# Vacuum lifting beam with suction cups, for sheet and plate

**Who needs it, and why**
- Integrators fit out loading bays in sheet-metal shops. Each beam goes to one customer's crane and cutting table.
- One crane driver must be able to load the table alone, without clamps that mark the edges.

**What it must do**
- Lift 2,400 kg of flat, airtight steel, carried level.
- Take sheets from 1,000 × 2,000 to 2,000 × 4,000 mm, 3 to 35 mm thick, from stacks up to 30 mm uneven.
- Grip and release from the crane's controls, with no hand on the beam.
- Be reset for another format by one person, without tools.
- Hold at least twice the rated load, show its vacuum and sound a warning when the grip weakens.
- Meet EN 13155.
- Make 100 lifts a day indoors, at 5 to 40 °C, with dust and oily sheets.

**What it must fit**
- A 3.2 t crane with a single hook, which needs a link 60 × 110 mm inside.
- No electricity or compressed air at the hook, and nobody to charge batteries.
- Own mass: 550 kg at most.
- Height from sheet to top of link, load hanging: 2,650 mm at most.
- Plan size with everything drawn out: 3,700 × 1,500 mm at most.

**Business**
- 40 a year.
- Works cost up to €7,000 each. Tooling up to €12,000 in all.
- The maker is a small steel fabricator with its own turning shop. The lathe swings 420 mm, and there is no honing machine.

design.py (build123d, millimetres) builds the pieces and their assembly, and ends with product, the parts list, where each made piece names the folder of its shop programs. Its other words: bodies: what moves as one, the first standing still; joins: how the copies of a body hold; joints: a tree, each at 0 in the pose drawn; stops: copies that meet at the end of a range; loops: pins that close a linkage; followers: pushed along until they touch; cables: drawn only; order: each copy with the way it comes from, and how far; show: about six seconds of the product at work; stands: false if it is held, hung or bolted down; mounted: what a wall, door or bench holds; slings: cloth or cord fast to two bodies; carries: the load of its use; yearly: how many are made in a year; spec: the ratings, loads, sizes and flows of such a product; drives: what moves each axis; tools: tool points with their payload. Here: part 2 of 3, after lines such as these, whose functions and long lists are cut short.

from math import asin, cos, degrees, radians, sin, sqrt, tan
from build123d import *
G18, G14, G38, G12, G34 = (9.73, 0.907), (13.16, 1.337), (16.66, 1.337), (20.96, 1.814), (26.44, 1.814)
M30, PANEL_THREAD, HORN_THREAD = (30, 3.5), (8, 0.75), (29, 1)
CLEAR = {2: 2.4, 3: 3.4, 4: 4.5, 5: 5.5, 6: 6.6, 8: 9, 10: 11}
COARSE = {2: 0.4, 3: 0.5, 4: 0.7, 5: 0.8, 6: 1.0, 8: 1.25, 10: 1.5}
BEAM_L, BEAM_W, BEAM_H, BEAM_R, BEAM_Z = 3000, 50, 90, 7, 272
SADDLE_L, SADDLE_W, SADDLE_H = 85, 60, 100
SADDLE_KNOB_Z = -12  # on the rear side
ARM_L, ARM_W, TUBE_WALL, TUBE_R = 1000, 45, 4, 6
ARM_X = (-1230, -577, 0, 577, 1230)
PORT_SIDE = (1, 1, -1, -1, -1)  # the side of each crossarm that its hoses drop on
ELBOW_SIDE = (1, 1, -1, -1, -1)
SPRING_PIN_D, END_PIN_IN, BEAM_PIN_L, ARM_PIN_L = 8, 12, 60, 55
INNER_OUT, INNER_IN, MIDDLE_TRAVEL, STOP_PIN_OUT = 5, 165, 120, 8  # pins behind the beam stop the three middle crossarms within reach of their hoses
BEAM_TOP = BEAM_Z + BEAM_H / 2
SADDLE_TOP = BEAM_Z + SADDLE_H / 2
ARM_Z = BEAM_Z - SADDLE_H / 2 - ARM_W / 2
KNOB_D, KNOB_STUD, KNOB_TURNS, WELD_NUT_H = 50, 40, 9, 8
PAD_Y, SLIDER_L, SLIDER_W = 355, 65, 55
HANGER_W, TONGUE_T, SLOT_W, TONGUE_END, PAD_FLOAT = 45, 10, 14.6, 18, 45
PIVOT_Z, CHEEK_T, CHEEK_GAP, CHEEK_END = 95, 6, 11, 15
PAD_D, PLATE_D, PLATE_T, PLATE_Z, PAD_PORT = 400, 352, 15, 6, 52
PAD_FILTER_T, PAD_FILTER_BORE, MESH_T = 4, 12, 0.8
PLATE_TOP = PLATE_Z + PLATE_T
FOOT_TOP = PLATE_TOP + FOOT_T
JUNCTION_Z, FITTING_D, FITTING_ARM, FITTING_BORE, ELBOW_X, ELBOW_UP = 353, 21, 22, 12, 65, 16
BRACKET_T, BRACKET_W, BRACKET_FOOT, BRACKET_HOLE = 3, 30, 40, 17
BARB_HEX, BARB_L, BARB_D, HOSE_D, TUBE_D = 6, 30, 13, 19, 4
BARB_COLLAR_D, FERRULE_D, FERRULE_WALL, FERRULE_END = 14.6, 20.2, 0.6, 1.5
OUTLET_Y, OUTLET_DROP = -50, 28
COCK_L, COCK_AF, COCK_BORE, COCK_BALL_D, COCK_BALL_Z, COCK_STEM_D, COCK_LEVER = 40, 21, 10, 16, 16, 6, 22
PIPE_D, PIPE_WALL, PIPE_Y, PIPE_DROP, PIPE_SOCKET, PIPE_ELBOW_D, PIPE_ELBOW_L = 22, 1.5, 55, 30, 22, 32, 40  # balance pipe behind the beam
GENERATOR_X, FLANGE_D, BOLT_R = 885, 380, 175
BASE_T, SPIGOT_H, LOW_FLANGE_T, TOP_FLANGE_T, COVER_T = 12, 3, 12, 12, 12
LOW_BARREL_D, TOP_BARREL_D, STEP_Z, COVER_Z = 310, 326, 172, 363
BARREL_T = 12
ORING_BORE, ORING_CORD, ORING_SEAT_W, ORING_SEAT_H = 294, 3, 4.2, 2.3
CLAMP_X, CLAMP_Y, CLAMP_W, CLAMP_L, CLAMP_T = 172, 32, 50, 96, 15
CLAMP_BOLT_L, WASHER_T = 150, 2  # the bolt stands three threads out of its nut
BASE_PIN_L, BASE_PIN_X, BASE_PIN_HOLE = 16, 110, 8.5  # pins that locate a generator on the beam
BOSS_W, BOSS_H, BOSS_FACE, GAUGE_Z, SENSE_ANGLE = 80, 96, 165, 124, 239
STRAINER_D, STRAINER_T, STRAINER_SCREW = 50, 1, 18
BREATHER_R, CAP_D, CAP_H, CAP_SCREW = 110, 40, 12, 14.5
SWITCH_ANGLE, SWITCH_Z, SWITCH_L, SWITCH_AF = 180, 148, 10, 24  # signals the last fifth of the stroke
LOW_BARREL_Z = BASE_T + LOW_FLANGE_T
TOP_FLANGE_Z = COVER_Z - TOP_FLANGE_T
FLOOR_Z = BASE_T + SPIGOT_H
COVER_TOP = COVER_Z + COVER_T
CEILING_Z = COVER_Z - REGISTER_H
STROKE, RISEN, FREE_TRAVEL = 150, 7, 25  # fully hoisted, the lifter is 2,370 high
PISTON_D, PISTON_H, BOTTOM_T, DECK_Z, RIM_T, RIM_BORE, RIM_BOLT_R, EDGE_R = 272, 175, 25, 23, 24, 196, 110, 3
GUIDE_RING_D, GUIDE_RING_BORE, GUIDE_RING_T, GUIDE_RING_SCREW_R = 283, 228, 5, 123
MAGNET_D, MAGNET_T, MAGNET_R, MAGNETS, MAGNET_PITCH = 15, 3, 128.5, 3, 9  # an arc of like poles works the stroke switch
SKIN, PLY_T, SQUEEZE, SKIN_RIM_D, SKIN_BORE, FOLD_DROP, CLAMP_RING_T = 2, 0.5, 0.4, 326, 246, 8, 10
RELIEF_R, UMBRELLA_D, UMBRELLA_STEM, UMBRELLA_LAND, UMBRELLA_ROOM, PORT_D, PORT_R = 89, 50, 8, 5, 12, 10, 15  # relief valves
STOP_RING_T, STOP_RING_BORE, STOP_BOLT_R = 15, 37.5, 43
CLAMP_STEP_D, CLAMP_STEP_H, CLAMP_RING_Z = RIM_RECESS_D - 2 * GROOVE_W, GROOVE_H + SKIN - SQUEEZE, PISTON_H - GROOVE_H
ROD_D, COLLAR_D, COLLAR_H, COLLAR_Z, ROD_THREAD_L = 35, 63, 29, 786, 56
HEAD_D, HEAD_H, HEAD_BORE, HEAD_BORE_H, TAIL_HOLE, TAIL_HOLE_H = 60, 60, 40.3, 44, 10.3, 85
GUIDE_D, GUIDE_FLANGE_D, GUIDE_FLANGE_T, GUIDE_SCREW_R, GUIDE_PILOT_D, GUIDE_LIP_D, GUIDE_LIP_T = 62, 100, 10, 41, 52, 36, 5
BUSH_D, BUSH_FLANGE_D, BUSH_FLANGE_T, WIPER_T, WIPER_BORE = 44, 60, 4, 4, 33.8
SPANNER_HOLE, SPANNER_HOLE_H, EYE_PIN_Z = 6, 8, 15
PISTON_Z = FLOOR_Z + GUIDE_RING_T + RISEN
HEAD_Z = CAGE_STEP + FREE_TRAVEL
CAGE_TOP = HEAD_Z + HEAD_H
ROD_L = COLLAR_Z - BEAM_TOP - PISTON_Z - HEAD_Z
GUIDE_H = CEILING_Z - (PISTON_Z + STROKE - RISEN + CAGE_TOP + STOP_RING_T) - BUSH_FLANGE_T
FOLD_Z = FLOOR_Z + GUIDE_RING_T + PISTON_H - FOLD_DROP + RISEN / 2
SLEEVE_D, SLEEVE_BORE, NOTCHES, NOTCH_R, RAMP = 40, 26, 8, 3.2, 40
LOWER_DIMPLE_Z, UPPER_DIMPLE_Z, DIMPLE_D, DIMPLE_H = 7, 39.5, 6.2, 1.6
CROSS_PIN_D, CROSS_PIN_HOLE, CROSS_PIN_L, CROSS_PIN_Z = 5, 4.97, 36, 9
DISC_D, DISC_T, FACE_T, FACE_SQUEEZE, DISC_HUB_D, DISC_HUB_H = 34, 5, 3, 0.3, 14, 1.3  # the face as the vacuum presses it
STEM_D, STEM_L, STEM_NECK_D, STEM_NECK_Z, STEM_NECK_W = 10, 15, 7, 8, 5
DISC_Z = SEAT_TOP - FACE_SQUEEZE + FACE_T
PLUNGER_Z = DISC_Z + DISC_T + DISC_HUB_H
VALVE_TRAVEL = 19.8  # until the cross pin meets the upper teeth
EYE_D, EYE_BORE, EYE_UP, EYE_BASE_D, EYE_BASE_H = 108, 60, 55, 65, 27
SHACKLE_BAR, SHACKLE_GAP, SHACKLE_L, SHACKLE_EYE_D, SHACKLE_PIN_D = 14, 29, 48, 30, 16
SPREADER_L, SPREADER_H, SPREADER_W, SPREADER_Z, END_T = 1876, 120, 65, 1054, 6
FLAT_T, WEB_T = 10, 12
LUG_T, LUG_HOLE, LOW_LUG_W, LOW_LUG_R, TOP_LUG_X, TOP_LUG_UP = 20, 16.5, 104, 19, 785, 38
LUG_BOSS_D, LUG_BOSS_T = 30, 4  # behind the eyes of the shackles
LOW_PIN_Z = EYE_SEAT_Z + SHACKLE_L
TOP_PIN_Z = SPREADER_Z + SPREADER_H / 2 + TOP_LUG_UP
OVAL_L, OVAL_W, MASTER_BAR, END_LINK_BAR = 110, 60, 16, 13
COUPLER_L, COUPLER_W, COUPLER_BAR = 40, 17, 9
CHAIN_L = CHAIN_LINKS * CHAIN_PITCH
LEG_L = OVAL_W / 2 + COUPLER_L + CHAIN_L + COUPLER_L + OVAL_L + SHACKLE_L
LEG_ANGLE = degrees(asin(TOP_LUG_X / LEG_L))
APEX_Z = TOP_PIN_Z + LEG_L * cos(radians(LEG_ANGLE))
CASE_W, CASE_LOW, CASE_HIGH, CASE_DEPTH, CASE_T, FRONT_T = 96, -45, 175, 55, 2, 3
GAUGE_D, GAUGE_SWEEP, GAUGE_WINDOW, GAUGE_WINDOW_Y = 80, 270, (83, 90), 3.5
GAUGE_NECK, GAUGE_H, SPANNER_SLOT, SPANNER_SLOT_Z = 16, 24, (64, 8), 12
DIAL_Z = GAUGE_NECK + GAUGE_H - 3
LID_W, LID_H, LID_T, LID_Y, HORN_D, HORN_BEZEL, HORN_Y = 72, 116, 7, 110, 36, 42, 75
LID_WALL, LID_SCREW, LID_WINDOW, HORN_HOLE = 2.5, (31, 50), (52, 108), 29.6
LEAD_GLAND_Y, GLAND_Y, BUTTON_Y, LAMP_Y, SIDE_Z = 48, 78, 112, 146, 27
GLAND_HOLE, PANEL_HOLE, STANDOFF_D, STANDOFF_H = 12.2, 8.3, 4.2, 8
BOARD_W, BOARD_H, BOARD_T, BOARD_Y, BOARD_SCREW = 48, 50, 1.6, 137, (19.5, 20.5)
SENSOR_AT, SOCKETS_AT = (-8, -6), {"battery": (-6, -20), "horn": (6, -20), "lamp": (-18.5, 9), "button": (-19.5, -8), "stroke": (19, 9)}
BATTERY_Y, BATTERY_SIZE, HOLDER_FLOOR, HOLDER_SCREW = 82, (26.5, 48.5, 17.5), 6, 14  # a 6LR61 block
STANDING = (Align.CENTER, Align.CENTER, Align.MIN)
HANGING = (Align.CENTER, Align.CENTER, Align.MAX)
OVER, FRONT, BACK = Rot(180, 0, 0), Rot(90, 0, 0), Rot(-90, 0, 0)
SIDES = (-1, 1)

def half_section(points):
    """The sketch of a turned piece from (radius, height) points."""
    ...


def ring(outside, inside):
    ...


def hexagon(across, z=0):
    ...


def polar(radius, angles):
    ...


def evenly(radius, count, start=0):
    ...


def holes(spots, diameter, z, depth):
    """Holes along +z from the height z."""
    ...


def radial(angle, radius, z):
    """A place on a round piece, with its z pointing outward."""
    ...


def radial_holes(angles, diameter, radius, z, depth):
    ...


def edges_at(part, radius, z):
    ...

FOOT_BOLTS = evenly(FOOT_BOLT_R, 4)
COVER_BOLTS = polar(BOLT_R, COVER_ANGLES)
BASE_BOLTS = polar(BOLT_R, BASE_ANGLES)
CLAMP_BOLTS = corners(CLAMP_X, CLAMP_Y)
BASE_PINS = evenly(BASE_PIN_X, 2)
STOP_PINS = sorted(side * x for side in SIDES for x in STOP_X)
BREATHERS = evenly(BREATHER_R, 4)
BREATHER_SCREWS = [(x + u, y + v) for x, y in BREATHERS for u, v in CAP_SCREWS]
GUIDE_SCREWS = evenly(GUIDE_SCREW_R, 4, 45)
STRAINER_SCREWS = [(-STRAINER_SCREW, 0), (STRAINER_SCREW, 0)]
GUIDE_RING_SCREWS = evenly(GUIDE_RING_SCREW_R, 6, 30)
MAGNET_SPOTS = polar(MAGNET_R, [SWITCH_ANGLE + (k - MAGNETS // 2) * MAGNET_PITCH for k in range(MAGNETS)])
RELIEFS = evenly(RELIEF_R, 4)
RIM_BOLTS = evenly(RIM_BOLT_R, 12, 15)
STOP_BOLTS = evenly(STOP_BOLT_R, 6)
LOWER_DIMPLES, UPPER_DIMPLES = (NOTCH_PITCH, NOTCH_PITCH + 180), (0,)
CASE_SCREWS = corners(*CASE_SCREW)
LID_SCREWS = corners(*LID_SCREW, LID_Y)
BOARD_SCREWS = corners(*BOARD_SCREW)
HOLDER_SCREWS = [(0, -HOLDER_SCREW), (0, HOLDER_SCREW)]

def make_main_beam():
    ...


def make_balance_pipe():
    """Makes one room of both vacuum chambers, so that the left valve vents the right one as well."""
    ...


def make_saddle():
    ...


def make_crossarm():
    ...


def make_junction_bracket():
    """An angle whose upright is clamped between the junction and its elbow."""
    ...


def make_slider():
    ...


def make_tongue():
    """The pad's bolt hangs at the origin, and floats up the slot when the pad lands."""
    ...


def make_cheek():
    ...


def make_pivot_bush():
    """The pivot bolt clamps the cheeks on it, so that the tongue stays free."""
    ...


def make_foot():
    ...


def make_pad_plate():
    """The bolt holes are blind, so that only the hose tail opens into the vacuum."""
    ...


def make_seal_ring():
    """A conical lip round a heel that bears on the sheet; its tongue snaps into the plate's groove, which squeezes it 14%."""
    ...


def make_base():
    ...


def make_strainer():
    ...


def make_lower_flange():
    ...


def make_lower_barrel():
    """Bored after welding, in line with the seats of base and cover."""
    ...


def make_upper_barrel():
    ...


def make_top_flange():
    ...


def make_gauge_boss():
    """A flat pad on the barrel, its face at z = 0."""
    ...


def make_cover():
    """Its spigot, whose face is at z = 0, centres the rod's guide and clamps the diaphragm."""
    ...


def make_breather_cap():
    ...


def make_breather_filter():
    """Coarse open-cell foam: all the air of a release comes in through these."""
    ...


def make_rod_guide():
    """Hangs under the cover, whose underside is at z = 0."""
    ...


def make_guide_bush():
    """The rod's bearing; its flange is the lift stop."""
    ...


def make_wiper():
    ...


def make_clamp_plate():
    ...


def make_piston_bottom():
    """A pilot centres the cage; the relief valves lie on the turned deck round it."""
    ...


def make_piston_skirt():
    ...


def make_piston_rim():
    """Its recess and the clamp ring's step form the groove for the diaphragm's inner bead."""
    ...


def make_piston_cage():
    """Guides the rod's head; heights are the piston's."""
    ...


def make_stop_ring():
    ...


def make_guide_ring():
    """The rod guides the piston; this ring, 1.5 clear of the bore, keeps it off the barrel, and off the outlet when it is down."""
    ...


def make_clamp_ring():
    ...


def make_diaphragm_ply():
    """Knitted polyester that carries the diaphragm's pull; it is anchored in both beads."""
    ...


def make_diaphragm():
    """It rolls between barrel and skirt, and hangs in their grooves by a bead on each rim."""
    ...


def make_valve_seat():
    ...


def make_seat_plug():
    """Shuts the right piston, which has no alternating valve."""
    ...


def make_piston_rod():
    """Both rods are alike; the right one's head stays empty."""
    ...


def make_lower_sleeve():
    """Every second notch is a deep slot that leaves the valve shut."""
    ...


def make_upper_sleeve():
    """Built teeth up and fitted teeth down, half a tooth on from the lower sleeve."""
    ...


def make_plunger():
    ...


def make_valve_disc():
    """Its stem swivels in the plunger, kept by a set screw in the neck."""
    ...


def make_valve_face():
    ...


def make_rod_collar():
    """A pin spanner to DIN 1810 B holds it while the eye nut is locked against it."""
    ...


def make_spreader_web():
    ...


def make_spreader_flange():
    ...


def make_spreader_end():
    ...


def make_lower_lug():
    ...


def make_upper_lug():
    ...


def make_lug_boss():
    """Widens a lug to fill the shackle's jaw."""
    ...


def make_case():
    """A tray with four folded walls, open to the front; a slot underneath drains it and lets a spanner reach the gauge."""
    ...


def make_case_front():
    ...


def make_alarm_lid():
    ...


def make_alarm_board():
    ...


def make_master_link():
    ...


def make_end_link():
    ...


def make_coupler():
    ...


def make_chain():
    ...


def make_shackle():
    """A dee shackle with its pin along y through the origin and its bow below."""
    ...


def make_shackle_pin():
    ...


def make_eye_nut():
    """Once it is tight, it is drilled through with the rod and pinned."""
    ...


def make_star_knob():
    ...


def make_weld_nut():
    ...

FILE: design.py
def make_hose_tail():
    tip = BARB_HEX + BARB_L
    barbs = [p for z in (tip - 24, tip - 16, tip - 8) for p in ((BARB_D / 2 - 0.5, z), (BARB_D / 2 + 0.7, z))]
    with BuildPart() as tail:
        extrude(hexagon(19), BARB_HEX)
        revolve(half_section([(0, -9), (G38[0] / 2, -9), (G38[0] / 2, BARB_HEX), (BARB_D / 2, BARB_HEX), *barbs, (BARB_D / 2 - 0.5, tip), (0, tip)]), Axis.Z)
        Cylinder(BARB_COLLAR_D / 2, BARB_HEX + FERRULE_END + 1, align=STANDING)
        holes([(0, 0)], 10, -9, tip + 9)
    return tail.part


def make_ferrule():
    """Crimped over the hose and onto the collar of its tail."""
    with BuildPart() as ferrule:
        extrude(ring(FERRULE_D, BARB_COLLAR_D), BARB_L)
        holes([(0, 0)], FERRULE_D - 2 * FERRULE_WALL, FERRULE_END, BARB_L)
    return ferrule.part


def make_pad_filter():
    """Screwed into a pad's port from below, where it is cleaned."""
    with BuildPart() as screen:
        Cylinder(G38[0] / 2, PAD_FILTER_T, align=STANDING)
        extrude(hexagon(PAD_FILTER_BORE), PAD_FILTER_T - MESH_T, mode=Mode.SUBTRACT)
        holes([(0, 0), *evenly(PAD_FILTER_BORE / 3, 6)], 3, 0, PAD_FILTER_T)
    return screen.part


def make_cock():
    """Its male end points along -z, and its stem along +y."""
    with BuildPart() as cock:
        extrude(hexagon(COCK_AF), COCK_L)
        Cylinder(G38[0] / 2, 9, align=HANGING)
        holes([(0, 0)], COCK_BORE, -9, COCK_L + 9)
        holes([(0, 0)], G38[0], COCK_L - 10, 10)
        radial_holes([90], COCK_STEM_D, COCK_AF / 2, COCK_BALL_Z, COCK_AF / 2)
        with Locations((0, 0, COCK_BALL_Z)):
            Sphere(COCK_BALL_D / 2, mode=Mode.SUBTRACT)
    return cock.part


def make_cock_lever():
    with BuildPart() as lever:
        Sphere(COCK_BALL_D / 2)
        with Locations(radial(90, 0, 0)):
            Cylinder(COCK_STEM_D / 2, COCK_AF / 2 + 5, align=STANDING)
        with Locations((0, COCK_AF / 2 + 5, -COCK_STEM_D)):
            Box(2 * COCK_STEM_D, COCK_STEM_D, COCK_LEVER + COCK_STEM_D, align=STANDING)
        holes([(0, 0)], COCK_BORE, -COCK_BALL_D / 2, COCK_BALL_D)
    return lever.part


def make_pipe_elbow():
    """Its stud points up and turns in the body; the pipe leaves along +x."""
    bore = PIPE_D - 2 * PIPE_WALL
    with BuildPart() as elbow:
        Sphere(PIPE_ELBOW_D / 2 - 1)
        Cylinder(G34[0] / 2, PIPE_DROP + 12, align=STANDING)
        extrude(hexagon(PIPE_ELBOW_D, PIPE_DROP), -8)
        with Locations(radial(0, PIPE_ELBOW_L, 0)):
            Cylinder(G34[0] / 2 + 0.5, PIPE_ELBOW_L, align=HANGING)
            Cylinder(PIPE_ELBOW_D / 2, PIPE_SOCKET, align=HANGING)
        holes([(0, 0)], bore + 1, 0, PIPE_DROP + 12)
        radial_holes([0], bore, PIPE_ELBOW_L, 0, PIPE_ELBOW_L)
        radial_holes([0], PIPE_D, PIPE_ELBOW_L, 0, PIPE_SOCKET)
        Sphere(bore / 2 + 1, mode=Mode.SUBTRACT)
    return elbow.part


def make_relief_valve():
    """An umbrella that lifts at about 0.1 kPa, so that a sinking piston never blows its diaphragm back."""
    lip, stem = UMBRELLA_D / 2, UMBRELLA_STEM / 2 - 0.1
    with BuildPart() as umbrella:
        revolve(half_section([
            (0, 2.5), (stem + 2, 2.5), (lip, 0.8), (lip, 0), (stem, 0), (stem, -UMBRELLA_LAND), (stem + 0.7, -UMBRELLA_LAND - 0.4),
            (stem - 1.5, -UMBRELLA_LAND - 5), (0, -UMBRELLA_LAND - 5)]), Axis.Z)
    return umbrella.part


def make_stroke_switch():
    """Its wide brass body is the window through which the magnets' field enters the steel wall."""
    with BuildPart() as switch:
        extrude(hexagon(SWITCH_AF), 6)
        Cylinder(G12[0] / 2, BARREL_T - 1, align=HANGING)
        Cylinder(4, SWITCH_L, align=STANDING)
    return switch.part


def ports(angles):
    """The body of a fitting with G3/8 female ports in the xy plane."""
    Sphere(FITTING_D / 2 + 0.5)
    with Locations(*[radial(a, FITTING_ARM, 0) for a in angles]):
        Cylinder(FITTING_D / 2 - 1, FITTING_ARM, align=HANGING)
        Cylinder(FITTING_D / 2, 11, align=HANGING)
    radial_holes(angles, G38[0], FITTING_ARM, 0, 10)
    radial_holes(angles, FITTING_BORE, FITTING_ARM, 0, FITTING_ARM)
    Sphere(FITTING_BORE / 2 + 0.5, mode=Mode.SUBTRACT)


def make_cross():
    with BuildPart() as cross:
        ports((0, 90, 180, 270))
    return cross.part


def make_tee():
    with BuildPart() as tee:
        ports((90, 180, 270))
    return tee.part


def make_outlet_tee():
    with BuildPart() as tee:
        ports((0, 180))
        with Locations((0, 0, 7)):
            Cylinder(G38[0] / 2, OUTLET_DROP + 3, align=STANDING)
        extrude(hexagon(19, OUTLET_DROP), -6)
        holes([(0, 0)], FITTING_BORE - 1, 0, OUTLET_DROP + 10)
    return tee.part


def make_elbow():
    """Its male end points along +x and its female port up."""
    shoulder = ELBOW_X - FITTING_ARM - BRACKET_T
    with BuildPart() as elbow:
        Sphere(FITTING_D / 2 + 0.5)
        Cylinder(FITTING_D / 2, ELBOW_UP, align=STANDING)
        with Locations(radial(0, 0, 0)):
            Cylinder(G38[0] / 2, shoulder + BRACKET_T + 9, align=STANDING)
        extrude(radial(0, shoulder, 0) * hexagon(20), -7)
        holes([(0, 0)], G38[0], ELBOW_UP - 9.5, 9.5)
        holes([(0, 0)], FITTING_BORE - 1, 0, ELBOW_UP)
        radial_holes([0], FITTING_BORE - 1, shoulder + BRACKET_T + 9, 0, shoulder + BRACKET_T + 9)
        Sphere(FITTING_BORE / 2, mode=Mode.SUBTRACT)
    return elbow.part


def plug(thread, across, length=7, head=4):
    with BuildPart() as blank:
        extrude(hexagon(across), head)
        Cylinder(thread[0] / 2, length, align=HANGING)
    return blank.part


def make_sensing_elbow():
    """A push-in elbow; its tube leaves along -x."""
    with BuildPart() as elbow:
        extrude(hexagon(12), 4)
        Cylinder(G18[0] / 2, 7, align=HANGING)
        Cylinder(5, 18, align=STANDING)
        with Locations(radial(180, 0, 12)):
            Cylinder(5.5, 17, align=STANDING)
        holes([(0, 0)], 3, -7, 20)
        radial_holes([180], TUBE_D, 17, 12, 17)
    return elbow.part


def make_gauge():
    with BuildPart() as gauge:
        Cylinder(G14[0] / 2, 9, align=HANGING)
        Box(14, 14, GAUGE_NECK, align=STANDING)
        with Locations((0, 0, GAUGE_NECK)):
            Cylinder(GAUGE_D / 2, GAUGE_H, align=STANDING)
        holes([(0, 0)], GAUGE_D - 6, DIAL_Z, GAUGE_H)
    return gauge.part


def make_gauge_dial():
    with BuildPart() as dial:
        Cylinder(GAUGE_D / 2 - 3, 1, align=STANDING)
        with BuildSketch(Plane.XY.offset(1)):
            with PolarLocations(GAUGE_D / 2 - 9, 11, -45, GAUGE_SWEEP, endpoint=True):
                Rectangle(7, 1.2)
        extrude(amount=-0.4, mode=Mode.SUBTRACT)
        holes([(0, 0)], 3, 0, 1)
    return dial.part


def make_gauge_pointer():
    with BuildPart() as pointer:
        with BuildSketch():
            Circle(4)
            Polygon((-12, -2.5), (28, -0.6), (28, 0.6), (-12, 2.5), align=None)
        extrude(amount=1)
        Cylinder(1.5, 1, align=HANGING)
    return pointer.part


def make_horn():
    with BuildPart() as horn:
        with BuildSketch():
            RectangleRounded(HORN_BEZEL, HORN_BEZEL, 4)
        extrude(amount=1.5)
        Cylinder(HORN_D / 2, 4, align=STANDING)
        Cylinder(HORN_THREAD[0] / 2, 16, align=HANGING)
        chamfer(edges_at(horn, HORN_D / 2, 4), 1.5)
        holes([(0, 0)], 6, 0, 4)
    return horn.part


def make_lamp():
    with BuildPart() as lamp:
        revolve(half_section([(0, -16), (PANEL_THREAD[0] / 2, -16), (PANEL_THREAD[0] / 2, 0), (5, 0), (5, 2), (3, 5), (0, 6)]), Axis.Z)
    return lamp.part


def make_test_button():
    with BuildPart() as button:
        revolve(half_section([(0, -16), (PANEL_THREAD[0] / 2, -16), (PANEL_THREAD[0] / 2, 0), (5.5, 0), (5.5, 3), (3, 3), (3, 7), (0, 7)]), Axis.Z)
    return button.part


def make_gland():
    with BuildPart() as gland:
        extrude(hexagon(15), 3.5)
        revolve(half_section([(0, -8), (6, -8), (6, 5.5), (8.35, 5.5), (8.35, 16), (6, 22), (0, 22)]), Axis.Z)
        holes([(0, 0)], TUBE_D, -8, 30)
    return gland.part


def make_battery_holder():
    width, length, height = BATTERY_SIZE
    top = HOLDER_FLOOR + height
    with BuildPart() as holder:
        Box(width + 3, length + 3, 12, align=STANDING)
        with BuildSketch(Plane.XZ):
            Polygon((width / 2, 0), (width / 2 + 1.5, 0), (width / 2 + 1.5, top + 2), (width / 2, top + 2), (width / 2 - 0.8, top), (width / 2, top - 0.6), align=None)
            mirror(about=Plane.YZ)
        extrude(amount=8, both=True)
        with Locations((0, 0, HOLDER_FLOOR)):
            Box(width, length, 12, align=STANDING, mode=Mode.SUBTRACT)
        holes(HOLDER_SCREWS, CLEAR[2], 0, HOLDER_FLOOR)
        holes(HOLDER_SCREWS, 5, 2, HOLDER_FLOOR)
    return holder.part


def make_battery():
    with BuildPart() as battery:
        Box(*BATTERY_SIZE, align=STANDING)
        fillet(battery.edges().filter_by(Axis.Y), 2)
    return battery.part


def make_pressure_sensor():
    with BuildPart() as sensor:
        Box(7, 7, 3.5, align=STANDING)
        Cylinder(1.5, 10, align=STANDING)
    return sensor.part


# Standard parts


def hex_bolt(d, length):
    across, head = {6: (10, 4), 8: (13, 5.3), 10: (16, 6.4)}[d]
    with BuildPart() as bolt:
        extrude(hexagon(across), head)
        Cylinder(d / 2, length, align=HANGING)
    return bolt.part


def hex_nut(d, across, height, collar=0):
    with BuildPart() as nut:
        extrude(hexagon(across), height)
        Cylinder(across * 0.45, height + collar, align=STANDING)
        holes([(0, 0)], d, 0, height + collar)
    return nut.part


def make_washer():
    with BuildPart() as washer:
        extrude(ring(20, 10.5), WASHER_T)
    return washer.part


def make_magnet():
    with BuildPart() as magnet:
        Cylinder(MAGNET_D / 2, MAGNET_T, align=STANDING)
    return magnet.part


def cap_screw(d, length):
    head, key = {2: (3.8, 1.5), 5: (8.5, 4), 6: (10, 5), 8: (13, 6)}[d]
    with BuildPart() as screw:
        Cylinder(head / 2, d, align=STANDING)
        Cylinder(d / 2, length, align=HANGING)
        extrude(hexagon(key, d), -0.55 * d, mode=Mode.SUBTRACT)
    return screw.part


def button_screw(d, length):
    head, height = 1.9 * d, 0.55 * d
    with BuildPart() as screw:
        revolve(half_section([(0, -length), (d / 2, -length), (d / 2, 0), (head / 2, 0), (head / 2, 0.15 * height), (0.4 * head, 0.65 * height), (0.22 * head, height), (0, height)]), Axis.Z)
        extrude(hexagon(0.6 * d, height), -0.6 * height, mode=Mode.SUBTRACT)
    return screw.part


def countersunk_screw(d, length):
    with BuildPart() as screw:
        revolve(half_section([(0, -length), (d / 2, -length), (d / 2, -0.62 * d), (1.12 * d, 0), (0, 0)]), Axis.Z)
        extrude(hexagon(0.6 * d), -0.4 * d, mode=Mode.SUBTRACT)
    return screw.part


def set_screw(d, length):
    with BuildPart() as screw:
        Cylinder(d / 2, length, align=HANGING)
        chamfer(edges_at(screw, d / 2, -length), 0.1 * d)
        extrude(hexagon(d / 2), -0.39 * length, mode=Mode.SUBTRACT)
    return screw.part


def dowel(d, length):
    with BuildPart() as pin:
        Cylinder(d / 2, length, align=STANDING)
        chamfer(pin.edges().filter_by(GeomType.CIRCLE), 0.1 * d)
    return pin.part


def spring_pin(length):
    with BuildPart() as pin:
        extrude(ring(SPRING_PIN_D, SPRING_PIN_D - 3), length)  # as driven in, with its slit shut
        chamfer(edges_at(pin, SPRING_PIN_D / 2, 0) + edges_at(pin, SPRING_PIN_D / 2, length), 0.6)
    return pin.part


def make_standoff():
    with BuildPart() as standoff:
        extrude(ring(STANDOFF_D, 3), STANDOFF_H)
    return standoff.part


def make_o_ring():
    with BuildPart() as seal:
        Torus((ORING_BORE + ORING_CORD) / 2, ORING_CORD / 2)
    return seal.part


# Places

PADS = [(k, side) for k in range(len(ARM_X)) for side in SIDES]
generators = [Pos(side * GENERATOR_X, 0, BEAM_TOP) for side in SIDES]
pistons = [g * Pos(0, 0, PISTON_Z) for g in generators]
heads = [p * Pos(0, 0, HEAD_Z) for p in pistons]
plunger = pistons[0] * Pos(0, 0, PLUNGER_Z)
outlets = [g * Pos(0, OUTLET_Y, -OUTLET_DROP) for g in generators]
cocks = [outlets[0] * radial(180, FITTING_ARM, 0), outlets[1] * radial(0, FITTING_ARM, 0) * Rot(0, 0, 180)]
switch_ports = [g * radial(SWITCH_ANGLE, LOW_BARREL_D / 2, SWITCH_Z) for g in generators]
bosses = [g * Pos(0, -BOSS_FACE, GAUGE_Z) * FRONT for g in generators]
sense_ports = [g * radial(SENSE_ANGLE, LOW_BARREL_D / 2, GAUGE_Z) for g in generators]
saddles = [Pos(x, 0, BEAM_Z) for x in ARM_X]
junctions = [Pos(x, 0, JUNCTION_Z) * Rot(0, 0, 90 + 90 * side) for x, side in zip(ARM_X, ELBOW_SIDE)]
pads = [Pos(ARM_X[k], side * PAD_Y, 0) for k, side in PADS]
plates = [pad * Rot(0, 0, {(1, -1): 0, (-1, -1): 90, (-1, 1): 180, (1, 1): 270}[PORT_SIDE[k], side]) for pad, (k, side) in zip(pads, PADS)]
sliders = [pad * Pos(0, 0, ARM_Z) * Rot(0, 0, 90 + 90 * PORT_SIDE[k]) for pad, (k, _) in zip(pads, PADS)]
legs = [Pos(0, 0, APEX_Z) * Rot(0, -side * LEG_ANGLE, 0) for side in SIDES]
shackles = [Pos(side * GENERATOR_X, 0, LOW_PIN_Z) for side in SIDES] + [leg * Pos(0, 0, -LEG_L) * Rot(0, 180, 0) for leg in legs]
case = bosses[0]
board = case * Pos(0, BOARD_Y, STANDOFF_H)
tails = {
    "Elbow tail": [j * Pos(-ELBOW_X, 0, ELBOW_UP) for j in junctions],
    "Branch tail": [Pos(ARM_X[k], 0, JUNCTION_Z) * radial(90 * side, FITTING_ARM, 0) for k, side in PADS],
    "Run tail": [j * radial(0, FITTING_ARM, 0) for j in junctions[1:-1]],
    "Pad tail": [plate * Pos(PAD_PORT, PAD_PORT, PLATE_TOP) for plate in plates],
    "Outlet tail": [cocks[0] * Pos(0, 0, COCK_L), outlets[0] * radial(0, FITTING_ARM, 0), outlets[1] * radial(180, FITTING_ARM, 0), cocks[1] * Pos(0, 0, COCK_L)],
}


def spread(places, spots, z, turn=Rot(0, 0, 0)):
    return [place * Pos(x, y, z) * turn for place in places for x, y in spots]


def case_side(y, inward=0):
    return case * Pos(0, y, 0) * radial(180, CASE_W / 2 - inward, SIDE_Z)


def copies(piece, places):
    return [piece.moved(place) for place in places]


if __name__ == "__main__":
    knob, weld_nut, tail, m8_nut = make_star_knob(), make_weld_nut(), make_hose_tail(), hex_nut(8, 13, 6.8, 2.4)
    assembly = Compound(children=[
        Pos(0, 0, BEAM_Z) * make_main_beam(),  # Main beam-1
        *copies(spring_pin(BEAM_PIN_L), [Pos(side * (BEAM_L / 2 - END_PIN_IN), BEAM_PIN_L / 2, BEAM_Z) * FRONT for side in SIDES]),  # Beam pin
        *copies(spring_pin(BASE_PIN_L), [Pos(x, BEAM_W / 2 + STOP_PIN_OUT, BEAM_Z) * FRONT for x in STOP_PINS]),  # Stop pin
        *copies(make_saddle(), saddles),  # Saddle
        *copies(weld_nut, [s * radial(90, SADDLE_W / 2, SADDLE_KNOB_Z) for s in saddles]),  # Saddle nut
        *copies(knob, [s * radial(90, BEAM_W / 2 + KNOB_STUD, SADDLE_KNOB_Z) for s in saddles]),  # Saddle knob
        *copies(make_crossarm(), [Pos(x, 0, ARM_Z) for x in ARM_X]),  # Crossarm
        *copies(spring_pin(ARM_PIN_L), [Pos(ARM_X[k], side * (ARM_L / 2 - END_PIN_IN), ARM_Z - ARM_PIN_L / 2) for k, side in PADS]),  # Arm pin
        *copies(make_junction_bracket(), [j * Pos(-FITTING_ARM - BRACKET_T, 0, SADDLE_TOP - JUNCTION_Z) for j in junctions]),  # Junction bracket
        *copies(make_tee(), [junctions[0], junctions[-1]]),  # End tee
        *copies(make_cross(), junctions[1:-1]),  # Cross
        *copies(make_elbow(), [j * Pos(-ELBOW_X, 0, 0) for j in junctions]),  # Elbow
        *copies(tail, tails["Elbow tail"]),  # Elbow tail
        *copies(tail, tails["Branch tail"]),  # Branch tail
        *copies(tail, tails["Run tail"]),  # Run tail
        *copies(make_slider(), sliders),  # Slider
        *copies(weld_nut, [s * radial(0, SLIDER_W / 2, 0) for s in sliders]),  # Slider nut
        *copies(knob, [s * radial(0, ARM_W / 2 + KNOB_STUD, 0) for s in sliders]),  # Slider knob
        *copies(make_tongue(), spread(pads, [(0, TONGUE_T / 2)], PIVOT_Z, FRONT)),  # Tongue
        *copies(make_cheek(), spread(pads, [(0, -CHEEK_GAP / 2), (0, CHEEK_GAP / 2 + CHEEK_T)], PIVOT_Z, FRONT)),  # Cheek
        *copies(make_pivot_bush(), spread(pads, [(0, CHEEK_GAP / 2)], PIVOT_Z, FRONT)),  # Pivot bush
        *copies(hex_bolt(10, 40), spread(pads, [(0, -CHEEK_GAP / 2 - CHEEK_T)], PIVOT_Z, FRONT)),  # Pivot bolt
        *copies(hex_nut(10, 16, 8.4, 3), spread(pads, [(0, CHEEK_GAP / 2 + CHEEK_T)], PIVOT_Z, BACK)),  # Pivot nut
        *copies(make_foot(), spread(pads, [(0, 0)], PLATE_TOP)),  # Foot
        *copies(hex_bolt(6, 12), spread(pads, FOOT_BOLTS, FOOT_TOP)),  # Foot bolt
        *copies(make_pad_plate(), spread(plates, [(0, 0)], PLATE_Z)),  # Pad plate
        *copies(make_seal_ring(), pads),  # Seal ring
        *copies(tail, tails["Pad tail"]),  # Pad tail
        *copies(make_pad_filter(), spread(plates, [(PAD_PORT, PAD_PORT)], PLATE_Z)),  # Pad filter
        *copies(make_base(), generators),  # Base
        *copies(spring_pin(BASE_PIN_L), spread(generators, BASE_PINS, -BASE_PIN_L / 2)),  # Base pin
        *copies(make_strainer(), spread(generators, [(0, OUTLET_Y)], FLOOR_Z)),  # Strainer
        *copies(button_screw(4, 6), spread(generators, [(x, OUTLET_Y) for x, _ in STRAINER_SCREWS], FLOOR_Z + STRAINER_T)),  # Strainer screw
        *copies(make_o_ring(), spread(generators, [(0, 0)], BASE_T - ORING_SEAT_H / 2)),  # Base seal
        *copies(make_outlet_tee(), outlets),  # Outlet tee
        *copies(make_cock(), cocks),  # Cock
        *copies(make_cock_lever(), spread(cocks, [(0, 0)], COCK_BALL_Z)),  # Cock lever
        *copies(tail, tails["Outlet tail"]),  # Outlet tail
        *copies(make_ferrule(), spread([place for places in tails.values() for place in places], [(0, 0)], BARB_HEX)),  # Ferrule
        *copies(make_pipe_elbow(), [g * Pos(0, PIPE_Y, -PIPE_DROP) * Rot(0, 0, a) for g, a in zip(generators, (0, 180))]),  # Pipe elbow
        Pos(0, PIPE_Y, BEAM_TOP - PIPE_DROP) * make_balance_pipe(),  # Balance pipe-1
        *copies(make_lower_flange(), spread(generators, [(0, 0)], BASE_T)),  # Lower flange
        *copies(make_lower_barrel(), spread(generators, [(0, 0)], LOW_BARREL_Z)),  # Lower barrel
        *copies(make_upper_barrel(), spread(generators, [(0, 0)], STEP_Z)),  # Upper barrel
        *copies(make_top_flange(), spread(generators, [(0, 0)], TOP_FLANGE_Z)),  # Top flange
        *copies(make_gauge_boss(), bosses),  # Gauge boss
        *copies(hex_bolt(8, 35), spread(generators, BASE_BOLTS, LOW_BARREL_Z)),  # Base bolt
        *copies(m8_nut, spread(generators, BASE_BOLTS, 0, OVER)),  # Base nut
        *copies(make_clamp_plate(), spread(generators, [(-CLAMP_X, 0), (CLAMP_X, 0)], -BEAM_H - CLAMP_T)),  # Clamp plate
        *copies(make_washer(), spread(generators, CLAMP_BOLTS, LOW_BARREL_Z)),  # Bolt washer
        *copies(hex_bolt(10, CLAMP_BOLT_L), spread(generators, CLAMP_BOLTS, LOW_BARREL_Z + WASHER_T)),  # Clamp bolt
        *copies(make_washer(), spread(generators, CLAMP_BOLTS, -BEAM_H - CLAMP_T, OVER)),  # Nut washer
        *copies(hex_nut(10, 16, 8.9, 3), spread(generators, CLAMP_BOLTS, -BEAM_H - CLAMP_T - WASHER_T, OVER)),  # Clamp nut
        *copies(make_cover(), spread(generators, [(0, 0)], CEILING_Z)),  # Cover
        *copies(hex_bolt(8, 35), spread(generators, COVER_BOLTS, COVER_TOP)),  # Cover bolt
        *copies(m8_nut, spread(generators, COVER_BOLTS, TOP_FLANGE_Z, OVER)),  # Cover nut
        *copies(make_breather_filter(), spread(generators, BREATHERS, COVER_TOP)),  # Breather filter
        *copies(make_breather_cap(), spread(generators, BREATHERS, COVER_TOP)),  # Breather cap
        *copies(button_screw(4, 20), spread(generators, BREATHER_SCREWS, COVER_TOP + CAP_H)),  # Breather screw
        *copies(make_rod_guide(), spread(generators, [(0, 0)], CEILING_Z)),  # Rod guide
        *copies(cap_screw(6, 16), spread(generators, GUIDE_SCREWS, CEILING_Z - GUIDE_FLANGE_T, OVER)),  # Guide screw
        *copies(make_guide_bush(), spread(generators, [(0, 0)], CEILING_Z - GUIDE_H)),  # Guide bush
        *copies(make_wiper(), spread(generators, [(0, 0)], COVER_TOP - GUIDE_LIP_T - WIPER_T)),  # Wiper
        *copies(make_diaphragm(), spread(generators, [(0, 0)], FOLD_Z)),  # Diaphragm
        *copies(make_diaphragm_ply(), spread(generators, [(0, 0)], FOLD_Z)),  # Diaphragm ply
        *copies(make_piston_bottom(), pistons),  # Piston bottom
        *copies(make_piston_skirt(), spread(pistons, [(0, 0)], DECK_Z)),  # Piston skirt
        *copies(make_piston_rim(), spread(pistons, [(0, 0)], PISTON_H - RIM_T)),  # Piston rim
        *copies(make_piston_cage(), pistons),  # Piston cage
        pistons[0] * Pos(0, 0, BOTTOM_T) * make_valve_seat(),  # Valve seat-1
        pistons[1] * Pos(0, 0, BOTTOM_T) * make_seat_plug(),  # Seat plug-1
        *copies(make_relief_valve(), spread(pistons, RELIEFS, DECK_Z)),  # Relief valve
        *copies(make_magnet(), spread(pistons[:1], MAGNET_SPOTS, 0, OVER)),  # Magnet
        *copies(make_guide_ring(), [p * OVER for p in pistons]),  # Guide ring
        *copies(countersunk_screw(5, 16), spread(pistons, GUIDE_RING_SCREWS, -GUIDE_RING_T, OVER)),  # Guide ring screw
        *copies(make_clamp_ring(), spread(pistons, [(0, 0)], CLAMP_RING_Z)),  # Clamp ring

        *copies(hex_bolt(8, 20), spread(pistons, RIM_BOLTS, CLAMP_RING_Z + CLAMP_RING_T)),  # Rim bolt
        *copies(make_stop_ring(), spread(pistons, [(0, 0)], CAGE_TOP)),  # Stop ring
        *copies(cap_screw(8, 30), spread(pistons, STOP_BOLTS, CAGE_TOP + STOP_RING_T)),  # Stop screw
        *copies(make_piston_rod(), heads),  # Piston rod
        heads[0] * make_lower_sleeve(),  # Lower sleeve-1
        heads[0] * Pos(0, 0, HEAD_BORE_H) * OVER * make_upper_sleeve(),  # Upper sleeve-1
        *copies(set_screw(6, 10), [heads[0] * radial(a, SLEEVE_D / 2 - DIMPLE_H - 0.4 + 10, z) for angles, z in ((UPPER_DIMPLES, UPPER_DIMPLE_Z), (LOWER_DIMPLES, LOWER_DIMPLE_Z)) for a in angles]),  # Sleeve screw
        plunger * make_plunger(),  # Plunger-1
        heads[0] * radial(0, -CROSS_PIN_L / 2, CROSS_PIN_Z) * dowel(CROSS_PIN_D, CROSS_PIN_L),  # Cross pin-1
        plunger * radial(90, STEM_NECK_D / 2 + 8.3, STEM_NECK_Z) * set_screw(4, 8),  # Stem screw-1
        pistons[0] * Pos(0, 0, DISC_Z) * make_valve_disc(),  # Valve disc-1
        pistons[0] * Pos(0, 0, DISC_Z - FACE_T) * make_valve_face(),  # Valve face-1
        *copies(make_rod_collar(), spread(heads, [(0, 0)], ROD_L)),  # Rod collar
        *copies(make_eye_nut(), spread(heads, [(0, 0)], ROD_L + COLLAR_H)),  # Eye nut
        *copies(spring_pin(ARM_PIN_L), spread(heads, [(0, ARM_PIN_L / 2)], ROD_L + COLLAR_H + EYE_PIN_Z, FRONT)),  # Eye pin
        *copies(make_shackle(), shackles),  # Shackle
        *copies(make_shackle_pin(), spread(shackles, [(0, -SHACKLE_GAP / 2 - SHACKLE_BAR)], 0, FRONT)),  # Shackle pin
        Pos(0, 0, SPREADER_Z) * make_spreader_web(),  # Spreader web-1
        *copies(make_spreader_flange(), [Pos(0, 0, SPREADER_Z + side * (SPREADER_H - FLAT_T) / 2) for side in SIDES]),  # Spreader flange
        *copies(make_spreader_end(), [radial(a, SPREADER_L / 2 - END_T, SPREADER_Z) * Rot(0, 0, 90) for a in (180, 0)]),  # Spreader end
        *copies(make_lower_lug(), spread(shackles[:2], [(0, LUG_T / 2)], 0, FRONT)),  # Lower lug
        *copies(make_upper_lug(), [Rot(0, 0, a) * Pos(TOP_LUG_X, LUG_T / 2, TOP_PIN_Z) * FRONT for a in (180, 0)]),  # Upper lug
        *copies(make_lug_boss(), spread(shackles, [(0, -LUG_T / 2), (0, LUG_T / 2 + LUG_BOSS_T)], 0, FRONT)),  # Lug boss
        Pos(0, 0, APEX_Z + OVAL_L - OVAL_W / 2) * make_master_link(),  # Master link-1
        *copies(make_coupler(), [leg * Pos(0, 0, -OVAL_W / 2 - s) * Rot(0, 0, 90) for leg in legs for s in (0, COUPLER_L + CHAIN_L)]),  # Coupler
        *copies(make_chain(), spread(legs, [(0, 0)], -OVAL_W / 2 - COUPLER_L)),  # Chain
        *copies(make_end_link(), spread(legs, [(0, 0)], OVAL_L + SHACKLE_L - LEG_L)),  # End link
        bosses[1] * plug(G14, 17),  # Gauge plug-1
        sense_ports[1] * plug(G18, 13),  # Sensing plug-1
        switch_ports[1] * plug(G12, SWITCH_AF, 10, 6),  # Switch plug-1
        switch_ports[0] * make_stroke_switch(),  # Stroke switch-1
        sense_ports[0] * make_sensing_elbow(),  # Sensing elbow-1
        case * make_case(),  # Case-1
        case * Pos(0, 0, CASE_DEPTH) * make_case_front(),  # Case front-1
        *copies(cap_screw(5, 8), spread([case], CASE_SCREWS, CASE_T)),  # Case screw
        case * make_gauge(),  # Gauge-1
        case * Pos(0, 0, DIAL_Z) * make_gauge_dial(),  # Gauge dial-1
        case * Pos(0, 0, DIAL_Z + 1) * Rot(0, 0, -45) * make_gauge_pointer(),  # Gauge pointer-1
        *copies(make_standoff(), spread([board], BOARD_SCREWS, -STANDOFF_H)),  # Standoff
        board * make_alarm_board(),  # Alarm board-1
        board * Pos(*SENSOR_AT, BOARD_T) * make_pressure_sensor(),  # Pressure sensor-1
        *copies(button_screw(3, 6), spread([board], BOARD_SCREWS, BOARD_T)),  # Board screw
        case * Pos(0, BATTERY_Y, CASE_T) * make_battery_holder(),  # Battery holder-1
        *copies(cap_screw(2, 4), spread([case * Pos(0, BATTERY_Y, 0)], HOLDER_SCREWS, CASE_T + 2)),  # Holder screw
        case * Pos(0, BATTERY_Y, CASE_T + HOLDER_FLOOR) * make_battery(),  # Battery-1
        case * Pos(0, 0, CASE_DEPTH + FRONT_T) * make_alarm_lid(),  # Alarm lid-1
        case * Pos(0, HORN_Y, CASE_DEPTH + FRONT_T + LID_T) * make_horn(),  # Horn-1
        case * Pos(0, HORN_Y, CASE_DEPTH + FRONT_T + LID_T - LID_WALL) * OVER * hex_nut(HORN_THREAD[0], 34, 4),  # Horn nut-1
        *copies(button_screw(3, 10), spread([case], LID_SCREWS, CASE_DEPTH + FRONT_T + LID_T)),  # Lid screw
        *copies(make_gland(), [case_side(y) for y in (GLAND_Y, LEAD_GLAND_Y)]),  # Gland
        *copies(hex_nut(12, 18, 6), [case_side(y, CASE_T) * OVER for y in (GLAND_Y, LEAD_GLAND_Y)]),  # Gland nut
        case_side(BUTTON_Y) * make_test_button(),  # Test button-1
        case_side(LAMP_Y) * make_lamp(),  # Lamp-1
        *copies(hex_nut(PANEL_THREAD[0], 11, 2.5), [case_side(y, CASE_T) * OVER for y in (BUTTON_Y, LAMP_Y)]),  # Panel nut
    ])


# What it is made of

ORANGE, GREY, BRASS = "#dc4a1c paint", "#8e9090 paint", "brass"
S355, S235, DARK = "structural steel S355", "mild steel S235", "#5c5c5a paint"
SLING = "two-leg chain sling, grade 120, 7 mm, 3.35 t, with master link, couplers and end links"
COCK = "mini ball valve G3/8, male to female, for vacuum"
GAUGE = "vacuum gauge 80 mm, 0 to -1 bar, G1/4 back entry"
ARMS, TWO, TEN = range(1, len(ARM_X) + 1), (1, 2), range(1, len(PADS) + 1)
HAND = {1: "left", 2: "right"}
UP, DOWN, TO_FRONT, TO_BACK, TO_LEFT, TO_RIGHT = (0, 0, 1), (0, 0, -1), (0, -1, 0), (0, 1, 0), (-1, 0, 0), (1, 0, 0)


def made(material, finish, *names, **more):
    return {name: {"folder": name.lower().replace(" ", "_"), "material": material, "finish": finish, **more} for name in names}


def bought(what, *names, **more):
    return {name: {"bought": what, **more} for name in names}


def thread(male, size, start, end):
    return {"male": male, "d": size[0], "pitch": size[1], "from": start, "to": end}


def port_threads(angles):
    return [thread(False, G38, (*a, 0), (*b, 0)) for a, b in zip(polar(FITTING_ARM, angles), polar(FITTING_ARM - 10, angles))]


def of(k, *names):
    """The copies that belong to the k-th unit; a name may come with its count in each unit."""
    counted = [name if isinstance(name, tuple) else (name, 1) for name in names]
    return [f"{name}-{(k - 1) * count + i + 1}" for name, count in counted for i in range(count)]


def at(place, x=0, y=0, z=0):
    return tuple((place * Pos(x, y, z)).position)


def way(place, x=0, y=0, z=1):
    return tuple((place * Pos(x, y, z)).position - place.position)


def put(names, side=None, travel=60, **more):
    return {"put": names, **({"from": side, "travel": travel} if side else {}), **more}


def sideways(names, spots, rise):
    """Fasteners between a generator's flanges come in from its left and its right."""
    return [put([name for name, (x, _) in zip(names, spots) if x * side > 0], path=[(0, 0, rise), (side * 200, 0, 0)]) for side in SIDES]


def pad_name(n):
    k, side = PADS[n - 1]
    return f"{k + 1} {'front' if side < 0 else 'rear'}"


def junction_of(k):
    return [f"End tee-{1 + (k > 1)}"] if k in (ARMS[0], ARMS[-1]) else [f"Cross-{k - 1}"]


def run_tail_of(k):
    return [] if k in (ARMS[0], ARMS[-1]) else [f"Run tail-{k - 1}"]


pieces = {
    **made(S355, GREY, "Main beam", "Saddle", "Crossarm", "Spreader web", "Spreader flange", "Spreader end", "Lower lug", "Upper lug", "Lug boss"),
    **made(S235, GREY, "Junction bracket"),
    **made(S355, ORANGE, "Slider", "Tongue", "Cheek", "Foot", "Pad plate", "Base", "Lower flange", "Lower barrel", "Upper barrel", "Top flange",
           "Gauge boss", "Cover", "Clamp plate", "Rod guide", "Breather cap"),
    **made(S355, ORANGE, "Rod collar", threads=[thread(False, M30, (0, 0, 0), (0, 0, COLLAR_H))]),
    **made(S355, "zinc steel", "Piston bottom", "Piston skirt", "Piston rim", "Piston cage", "Clamp ring", "Stop ring"),
    **made("steel C45", "chrome", "Piston rod", threads=[thread(True, M30, (0, 0, ROD_L + ROD_THREAD_L), (0, 0, ROD_L))]),
    **made("case-hardening steel 16MnCr5", "blackened steel", "Lower sleeve", "Upper sleeve"),
    **made("brass C360", BRASS, "Plunger", "Valve seat", "Seat plug"),
    **made("aluminium 6063-T6", "aluminium", "Balance pipe"),
    **made("stainless steel 303", "stainless steel", "Valve disc", "Pivot bush"),
    **made("stainless steel 304", "stainless steel", "Strainer"),
    **made("phosphor bronze", "bronze", "Guide bush"),
    **made("acetal (POM)", "white plastic", "Guide ring"),
    **made("rubber NBR", "black rubber", "Seal ring", "Diaphragm", "Valve face"),
    **made("fabric", "white fabric", "Diaphragm ply"),
    **made("felt", "grey felt", "Wiper"),
    **made("foam", "black foam", "Breather filter"),
    **made("steel DC01", ORANGE, "Case", "Case front"),
    **made("PA12", "#b9a67e plastic", "Alarm lid"),
    **made("FR4", "green plastic", "Alarm board"),
    **bought(SLING, "Master link", "End link", "Chain", material="alloy steel 42CrMo4", finish=DARK),
    **bought(SLING, "Coupler", material="alloy steel 42CrMo4", finish=ORANGE),
    **bought("wide-jaw dee shackle, 14 mm bow, 2 t", "Shackle", material="alloy steel 42CrMo4", finish=DARK,
             threads=[thread(False, (SHACKLE_PIN_D, 2), (0, SHACKLE_GAP / 2, 0), (0, SHACKLE_GAP / 2 + SHACKLE_BAR, 0))]),
    **bought("shackle screw pin 16 mm, 2 t", "Shackle pin", material="alloy steel 42CrMo4", finish="zinc steel",
             threads=[thread(True, (SHACKLE_PIN_D, 2), (0, 0, -SHACKLE_GAP - SHACKLE_BAR), (0, 0, -SHACKLE_GAP - 2 * SHACKLE_BAR))]),
    **bought("lifting eye nut DIN 582 M30, 3.2 t, cross drilled at assembly", "Eye nut", material="steel C45", finish="#77797a paint", threads=[thread(False, M30, (0, 0, 0), (0, 0, EYE_BASE_H))]),
    **bought("star knob DIN 6336, 50 mm, steel stud M10x40", "Saddle knob", "Slider knob", finish="black plastic", material="steel C45", grams=60,
             threads=[thread(True, (10, 1.5), (0, 0, 0), (0, 0, -KNOB_STUD))]),
    **bought("weld nut DIN 929 M10", "Saddle nut", material=S235, finish=GREY, threads=[thread(False, (10, 1.5), (0, 0, 0), (0, 0, WELD_NUT_H))]),
    **bought("weld nut DIN 929 M10", "Slider nut", material=S235, finish=ORANGE, threads=[thread(False, (10, 1.5), (0, 0, 0), (0, 0, WELD_NUT_H))]),
    **bought("hose tail G3/8 x 13 mm", "Elbow tail", "Branch tail", "Run tail", "Pad tail", "Outlet tail", material="brass CW617N", finish=BRASS,
             threads=[thread(True, G38, (0, 0, 0), (0, 0, -9))]),
    **bought("crimp ferrule for 13 x 19 hose", "Ferrule", material="brass C260", finish=BRASS),
    **bought("screw-in filter G3/8 with 100 um mesh", "Pad filter", material="stainless steel 304", finish="stainless steel", threads=[thread(True, G38, (0, 0, 0), (0, 0, PAD_FILTER_T))]),
    **bought(COCK, "Cock", material="brass CW617N", finish=BRASS,
             threads=[thread(True, G38, (0, 0, 0), (0, 0, -9)), thread(False, G38, (0, 0, COCK_L), (0, 0, COCK_L - 10))]),
    **bought(COCK, "Cock lever", finish="black plastic", grams=20),
    **bought("press-fit swivel elbow G3/4 x 22 mm with O-ring, for vacuum", "Pipe elbow", material="brass CW617N", finish=BRASS, threads=[thread(True, G34, (0, 0, PIPE_DROP), (0, 0, PIPE_DROP + 12))]),
    **bought("umbrella non-return valve 50 mm, without preload", "Relief valve", material="rubber NBR", finish="black rubber"),
    **bought("female cross G3/8", "Cross", material="brass CW617N", finish=BRASS, threads=port_threads((0, 90, 180, 270))),
    **bought("female tee G3/8", "End tee", material="brass CW617N", finish=BRASS, threads=port_threads((90, 180, 270))),
    **bought("male branch tee G3/8", "Outlet tee", material="brass CW617N", finish=BRASS,
             threads=[*port_threads((0, 180)), thread(True, G38, (0, 0, OUTLET_DROP), (0, 0, OUTLET_DROP + 10))]),
    **bought("long street elbow G3/8", "Elbow", material="brass CW617N", finish=BRASS,
             threads=[thread(True, G38, (ELBOW_X - FITTING_ARM - BRACKET_T, 0, 0), (ELBOW_X - FITTING_ARM + 9, 0, 0)), thread(False, G38, (0, 0, ELBOW_UP), (0, 0, ELBOW_UP - 9.5))]),
    **bought("blanking plug G1/4", "Gauge plug", material="brass CW617N", finish=BRASS, threads=[thread(True, G14, (0, 0, 0), (0, 0, -7))]),
    **bought("blanking plug G1/8", "Sensing plug", material="brass CW617N", finish=BRASS, threads=[thread(True, G18, (0, 0, 0), (0, 0, -7))]),
    **bought("blanking plug G1/2", "Switch plug", material="brass CW617N", finish=BRASS, threads=[thread(True, G12, (0, 0, 0), (0, 0, -10))]),
    **bought("push-in swivel elbow G1/8 x 4 mm", "Sensing elbow", finish="black plastic", grams=9, threads=[thread(True, G18, (0, 0, 0), (0, 0, -7))]),
    **bought(GAUGE, "Gauge", finish="#4a4a4c paint", grams=180, threads=[thread(True, G14, (0, 0, 0), (0, 0, -9))]),
    **bought(GAUGE, "Gauge dial", finish="white plastic", grams=10),
    **bought(GAUGE, "Gauge pointer", finish="black plastic", grams=1),
    **bought("piezo horn for panels, 9 V 15 mA 95 dB, with lead and XA plug", "Horn", finish="black plastic", grams=12, threads=[thread(True, HORN_THREAD, (0, 0, 0), (0, 0, -16))]),
    **bought("panel nut, 29 x 1", "Horn nut", finish="black plastic", material="PA6", threads=[thread(False, HORN_THREAD, (0, 0, 0), (0, 0, 4))]),
    **bought("panel nut, 8 x 0.75", "Panel nut", finish=BRASS, material="brass C360", threads=[thread(False, PANEL_THREAD, (0, 0, 0), (0, 0, 2.5))]),
    **bought("red and green LED panel lamp 8 mm, common anode, 2 V 10 mA, with lead and PH plug", "Lamp", finish="red plastic", grams=2, threads=[thread(True, PANEL_THREAD, (0, 0, 0), (0, 0, -16))]),
    **bought("pressure sensor XGZP6859D, -100 to 0 kPa, 5 V 2 mA", "Pressure sensor", finish="black plastic", grams=1),
    **bought("reed switch in a sealed G1/2 brass body, closes at 2 mT, 24 V 100 mA, with lead and PH plug", "Stroke switch", finish=BRASS, grams=50,
             threads=[thread(True, G12, (0, 0, 0), (0, 0, 1 - BARREL_T))]),
    **bought(f"MAGNET {MAGNET_D}x{MAGNET_T}", "Magnet"),
    **bought("holder for a 9 V block, with lead and XH plug", "Battery holder", finish="black plastic", material="ABS", grams=10),
    **bought("primary lithium battery 9 V 1.2 Ah, 6LR61 size, with built-in protection", "Battery", finish="#30343a plastic", grams=36),
    **bought("push button 8 mm, momentary, 24 V 50 mA, with lead and PH plug", "Test button", finish="black plastic", grams=3,
             threads=[thread(True, PANEL_THREAD, (0, 0, 0), (0, 0, -16))]),
    **bought("GLAND M12", "Gland"),
    **bought("ISO4035 M12x1.5", "Gland nut"),
    **bought("STANDOFF M3x8", "Standoff"),
    **bought("ORING 294x3", "Base seal"),
    **bought("heavy spring pin 8 x 60, to ISO 8752", "Beam pin", material="spring steel", finish="zinc steel"),
    **bought("heavy spring pin 8 x 55, to ISO 8752", "Arm pin", "Eye pin", material="spring steel", finish="zinc steel"),
    **bought("heavy spring pin 8 x 16, to ISO 8752", "Base pin", "Stop pin", material="spring steel", finish="zinc steel"),
    **bought("hardened dowel pin 5 m6 x 36, to ISO 8734", "Cross pin", material="bearing steel 100Cr6", finish="steel"),
    **bought("ISO4017 M6x12", "Foot bolt"),
    **bought("ISO4017 M8x20", "Rim bolt"),
    **bought("ISO4017 M8x35", "Base bolt", "Cover bolt"),
    **bought("ISO4017 M10x40", "Pivot bolt"),
    **bought(f"ISO4017 M10x{CLAMP_BOLT_L}", "Clamp bolt"),
    **bought("ISO7089 M10", "Bolt washer", "Nut washer"),
    **bought("full-height nylon-insert lock nut M10, class 8, to ISO 7040", "Clamp nut", material="bolt steel 23MnB4", finish="zinc steel",
             threads=[thread(False, (10, 1.5), (0, 0, 0), (0, 0, 8.9))]),
    **bought("ISO7040 M8", "Cover nut", "Base nut"),
    **bought("ISO7040 M10", "Pivot nut"),
    **bought("ISO4762 M2x4", "Holder screw"),
    **bought("ISO4762 M5x8", "Case screw"),
    **bought("ISO4762 M6x16", "Guide screw"),
    **bought("ISO4762 M8x30", "Stop screw"),
    **bought("ISO10642 M5x16", "Guide ring screw"),
    **bought("ISO7380 M3x6", "Board screw"),
    **bought("ISO7380 M3x10", "Lid screw"),
    **bought("ISO7380 M4x6", "Strainer screw"),
    **bought("ISO7380 M4x20", "Breather screw", finish="zinc steel"),
    **bought("ISO4026 M4x8", "Stem screw"),
    **bought("ISO4026 M6x10", "Sleeve screw"),
}

# What moves

# The lift at which the cross pin meets the upper ramps, lies between the teeth, meets the lower ramps and leaves them
PIN_UPPER, PIN_FREE, PIN_LOWER, PIN_SEATED = (-RISEN - travel for travel in (19.5, 17, 15.5, 9))
LOWEST, HIGHEST = -RISEN - FREE_TRAVEL, STROKE - RISEN
bodies = {"beam": ["Main beam-1"]}
joints, followers = [], []
for g in TWO:
    side, axis = HAND[g], at(heads[g - 1])
    bodies[f"{side} rod"] = of(g, "Piston rod", "Rod collar", "Eye nut", "Eye pin")
    bodies[f"{side} piston"] = of(g, "Piston bottom", "Piston skirt", "Piston rim", "Piston cage", ("Relief valve", 4), "Guide ring", ("Guide ring screw", 6),
                                  "Clamp ring", ("Rim bolt", 12), "Stop ring", ("Stop screw", 6))
    bodies[f"{side} cock"] = of(g, "Cock lever")
    bodies[f"{side} top shackle"] = of(g + 2, "Shackle", "Shackle pin")
    bodies[f"{side} leg"] = of(g, ("Coupler", 2), "Chain", "End link")
    joints += [
        {"name": f"{side} lift", "type": "slide", "on": "beam", "moves": f"{side} rod", "at": axis, "axis": UP, "range": [LOWEST, HIGHEST], "holds_by": "load"},
        {"name": f"{side} stroke", "type": "slide", "on": "beam", "moves": f"{side} piston", "at": axis, "axis": UP, "range": [-RISEN, HIGHEST]},
        # A cock shuts off the end crossarm on its side for sheets from 1,250 to 2,700 long; six pads carry 1,440 kg
        {"name": f"{side} cock", "type": "hinge", "on": "beam", "moves": f"{side} cock", "at": at(cocks[g - 1], z=COCK_BALL_Z), "axis": (0, SIDES[g - 1], 0),
         "range": [0, 90], "holds_by": of(g, "Cock lever", "Cock")},
    ]
    followers.append({"joint": f"{side} stroke", "between": of(g, "Stop ring", "Piston rod"), "toward": -1})
bodies["left rod"] += of(1, "Lower sleeve", "Upper sleeve", ("Sleeve screw", 3))
bodies["left piston"] += of(1, "Valve seat", ("Magnet", MAGNETS))
bodies["right piston"] += ["Seat plug-1"]
bodies["left disc"] = of(1, "Valve disc", "Valve face")
bodies["left plunger"] = of(1, "Plunger", "Cross pin", "Stem screw")
joints += [
    {"name": "left valve", "type": "slide", "on": "left piston", "moves": "left disc", "at": at(heads[0]), "axis": UP, "range": [0, VALVE_TRAVEL]},
    {"name": "left index", "type": "hinge", "on": "left disc", "moves": "left plunger", "at": at(heads[0]), "axis": UP, "after": {"left lift": PIN_FREE}, "holds_by": "load"},
]
followers.append({"joint": "left valve", "between": ["Cross pin-1", "Lower sleeve-1"], "toward": -1})
bodies["left rod"] += of(1, "Shackle", "Shackle pin")
bodies["right shackle"] = of(2, "Shackle", "Shackle pin")
bodies["spreader"] = of(1, "Spreader web", ("Spreader flange", 2), ("Spreader end", 2), ("Lower lug", 2), ("Upper lug", 2), ("Lug boss", 8))
bodies["hook link"] = ["Master link-1"]
bodies["pointer"] = ["Gauge pointer-1"]
joints += [
    {"name": "gauge", "type": "hinge", "on": "beam", "moves": "pointer", "at": at(case, z=DIAL_Z), "axis": TO_FRONT, "range": [0, GAUGE_SWEEP], "holds_by": "load"},
    {"name": "left eye", "type": "hinge", "on": "left rod", "moves": "spreader", "at": at(shackles[0]), "axis": TO_BACK, "range": [-3, 3]},
    {"name": "right eye", "type": "hinge", "on": "right rod", "moves": "right shackle", "at": at(shackles[1], z=-SHACKLE_L), "axis": TO_BACK, "range": [-5, 5]},
    *[{"name": f"{HAND[g]} top shackle", "type": "hinge", "on": "spreader", "moves": f"{HAND[g]} top shackle", "at": at(shackles[g + 1]), "axis": TO_BACK,
       "range": [-10, 10], "slack": True, "holds_by": "load"} for g in TWO],
    *[{"name": f"{HAND[g]} sway", "type": "hinge", "on": f"{HAND[g]} top shackle", "moves": f"{HAND[g]} leg", "at": at(shackles[g + 1], z=-SHACKLE_L), "axis": TO_RIGHT,
       "range": [-10, 10], "slack": True, "holds_by": "load"} for g in TWO],
    {"name": "hook swing", "type": "hinge", "on": "left leg", "moves": "hook link", "at": (0, 0, APEX_Z), "axis": TO_BACK, "range": [-25, 25], "slack": True, "holds_by": "load"},
]


def add_knob(name, copy, on, nut):
    bodies[name] = [copy]
    joints.append({"name": name, "type": "screw", "on": on, "moves": name, "at": at(nut), "axis": way(nut), "pitch": COARSE[10], "range": [0, 360 * KNOB_TURNS], "comes_out": True})


OUTER_END = BEAM_L / 2 - END_PIN_IN - SPRING_PIN_D / 2 - SADDLE_L / 2 - ARM_X[4]
OUTER_CLAMP = ARM_X[4] - GENERATOR_X - CLAMP_X - CLAMP_W / 2 - SADDLE_L / 2
ARM_RANGES = [[-OUTER_END, OUTER_CLAMP], [-INNER_OUT, INNER_IN], [-MIDDLE_TRAVEL, MIDDLE_TRAVEL], [-INNER_IN, INNER_OUT], [-OUTER_CLAMP, OUTER_END]]
stops = [{"joint": f"crossarm {k}", "at": end, "between": [f"Saddle-{k}", pin]} for k in ARMS[1:-1] for end, pin in zip(ARM_RANGES[k - 1], of(k - 1, ("Stop pin", 2)))]
SLIDER_RANGE = [SADDLE_W / 2 + SLIDER_L / 2 - PAD_Y, ARM_L / 2 - END_PIN_IN - SPRING_PIN_D / 2 - SLIDER_L / 2 - PAD_Y]
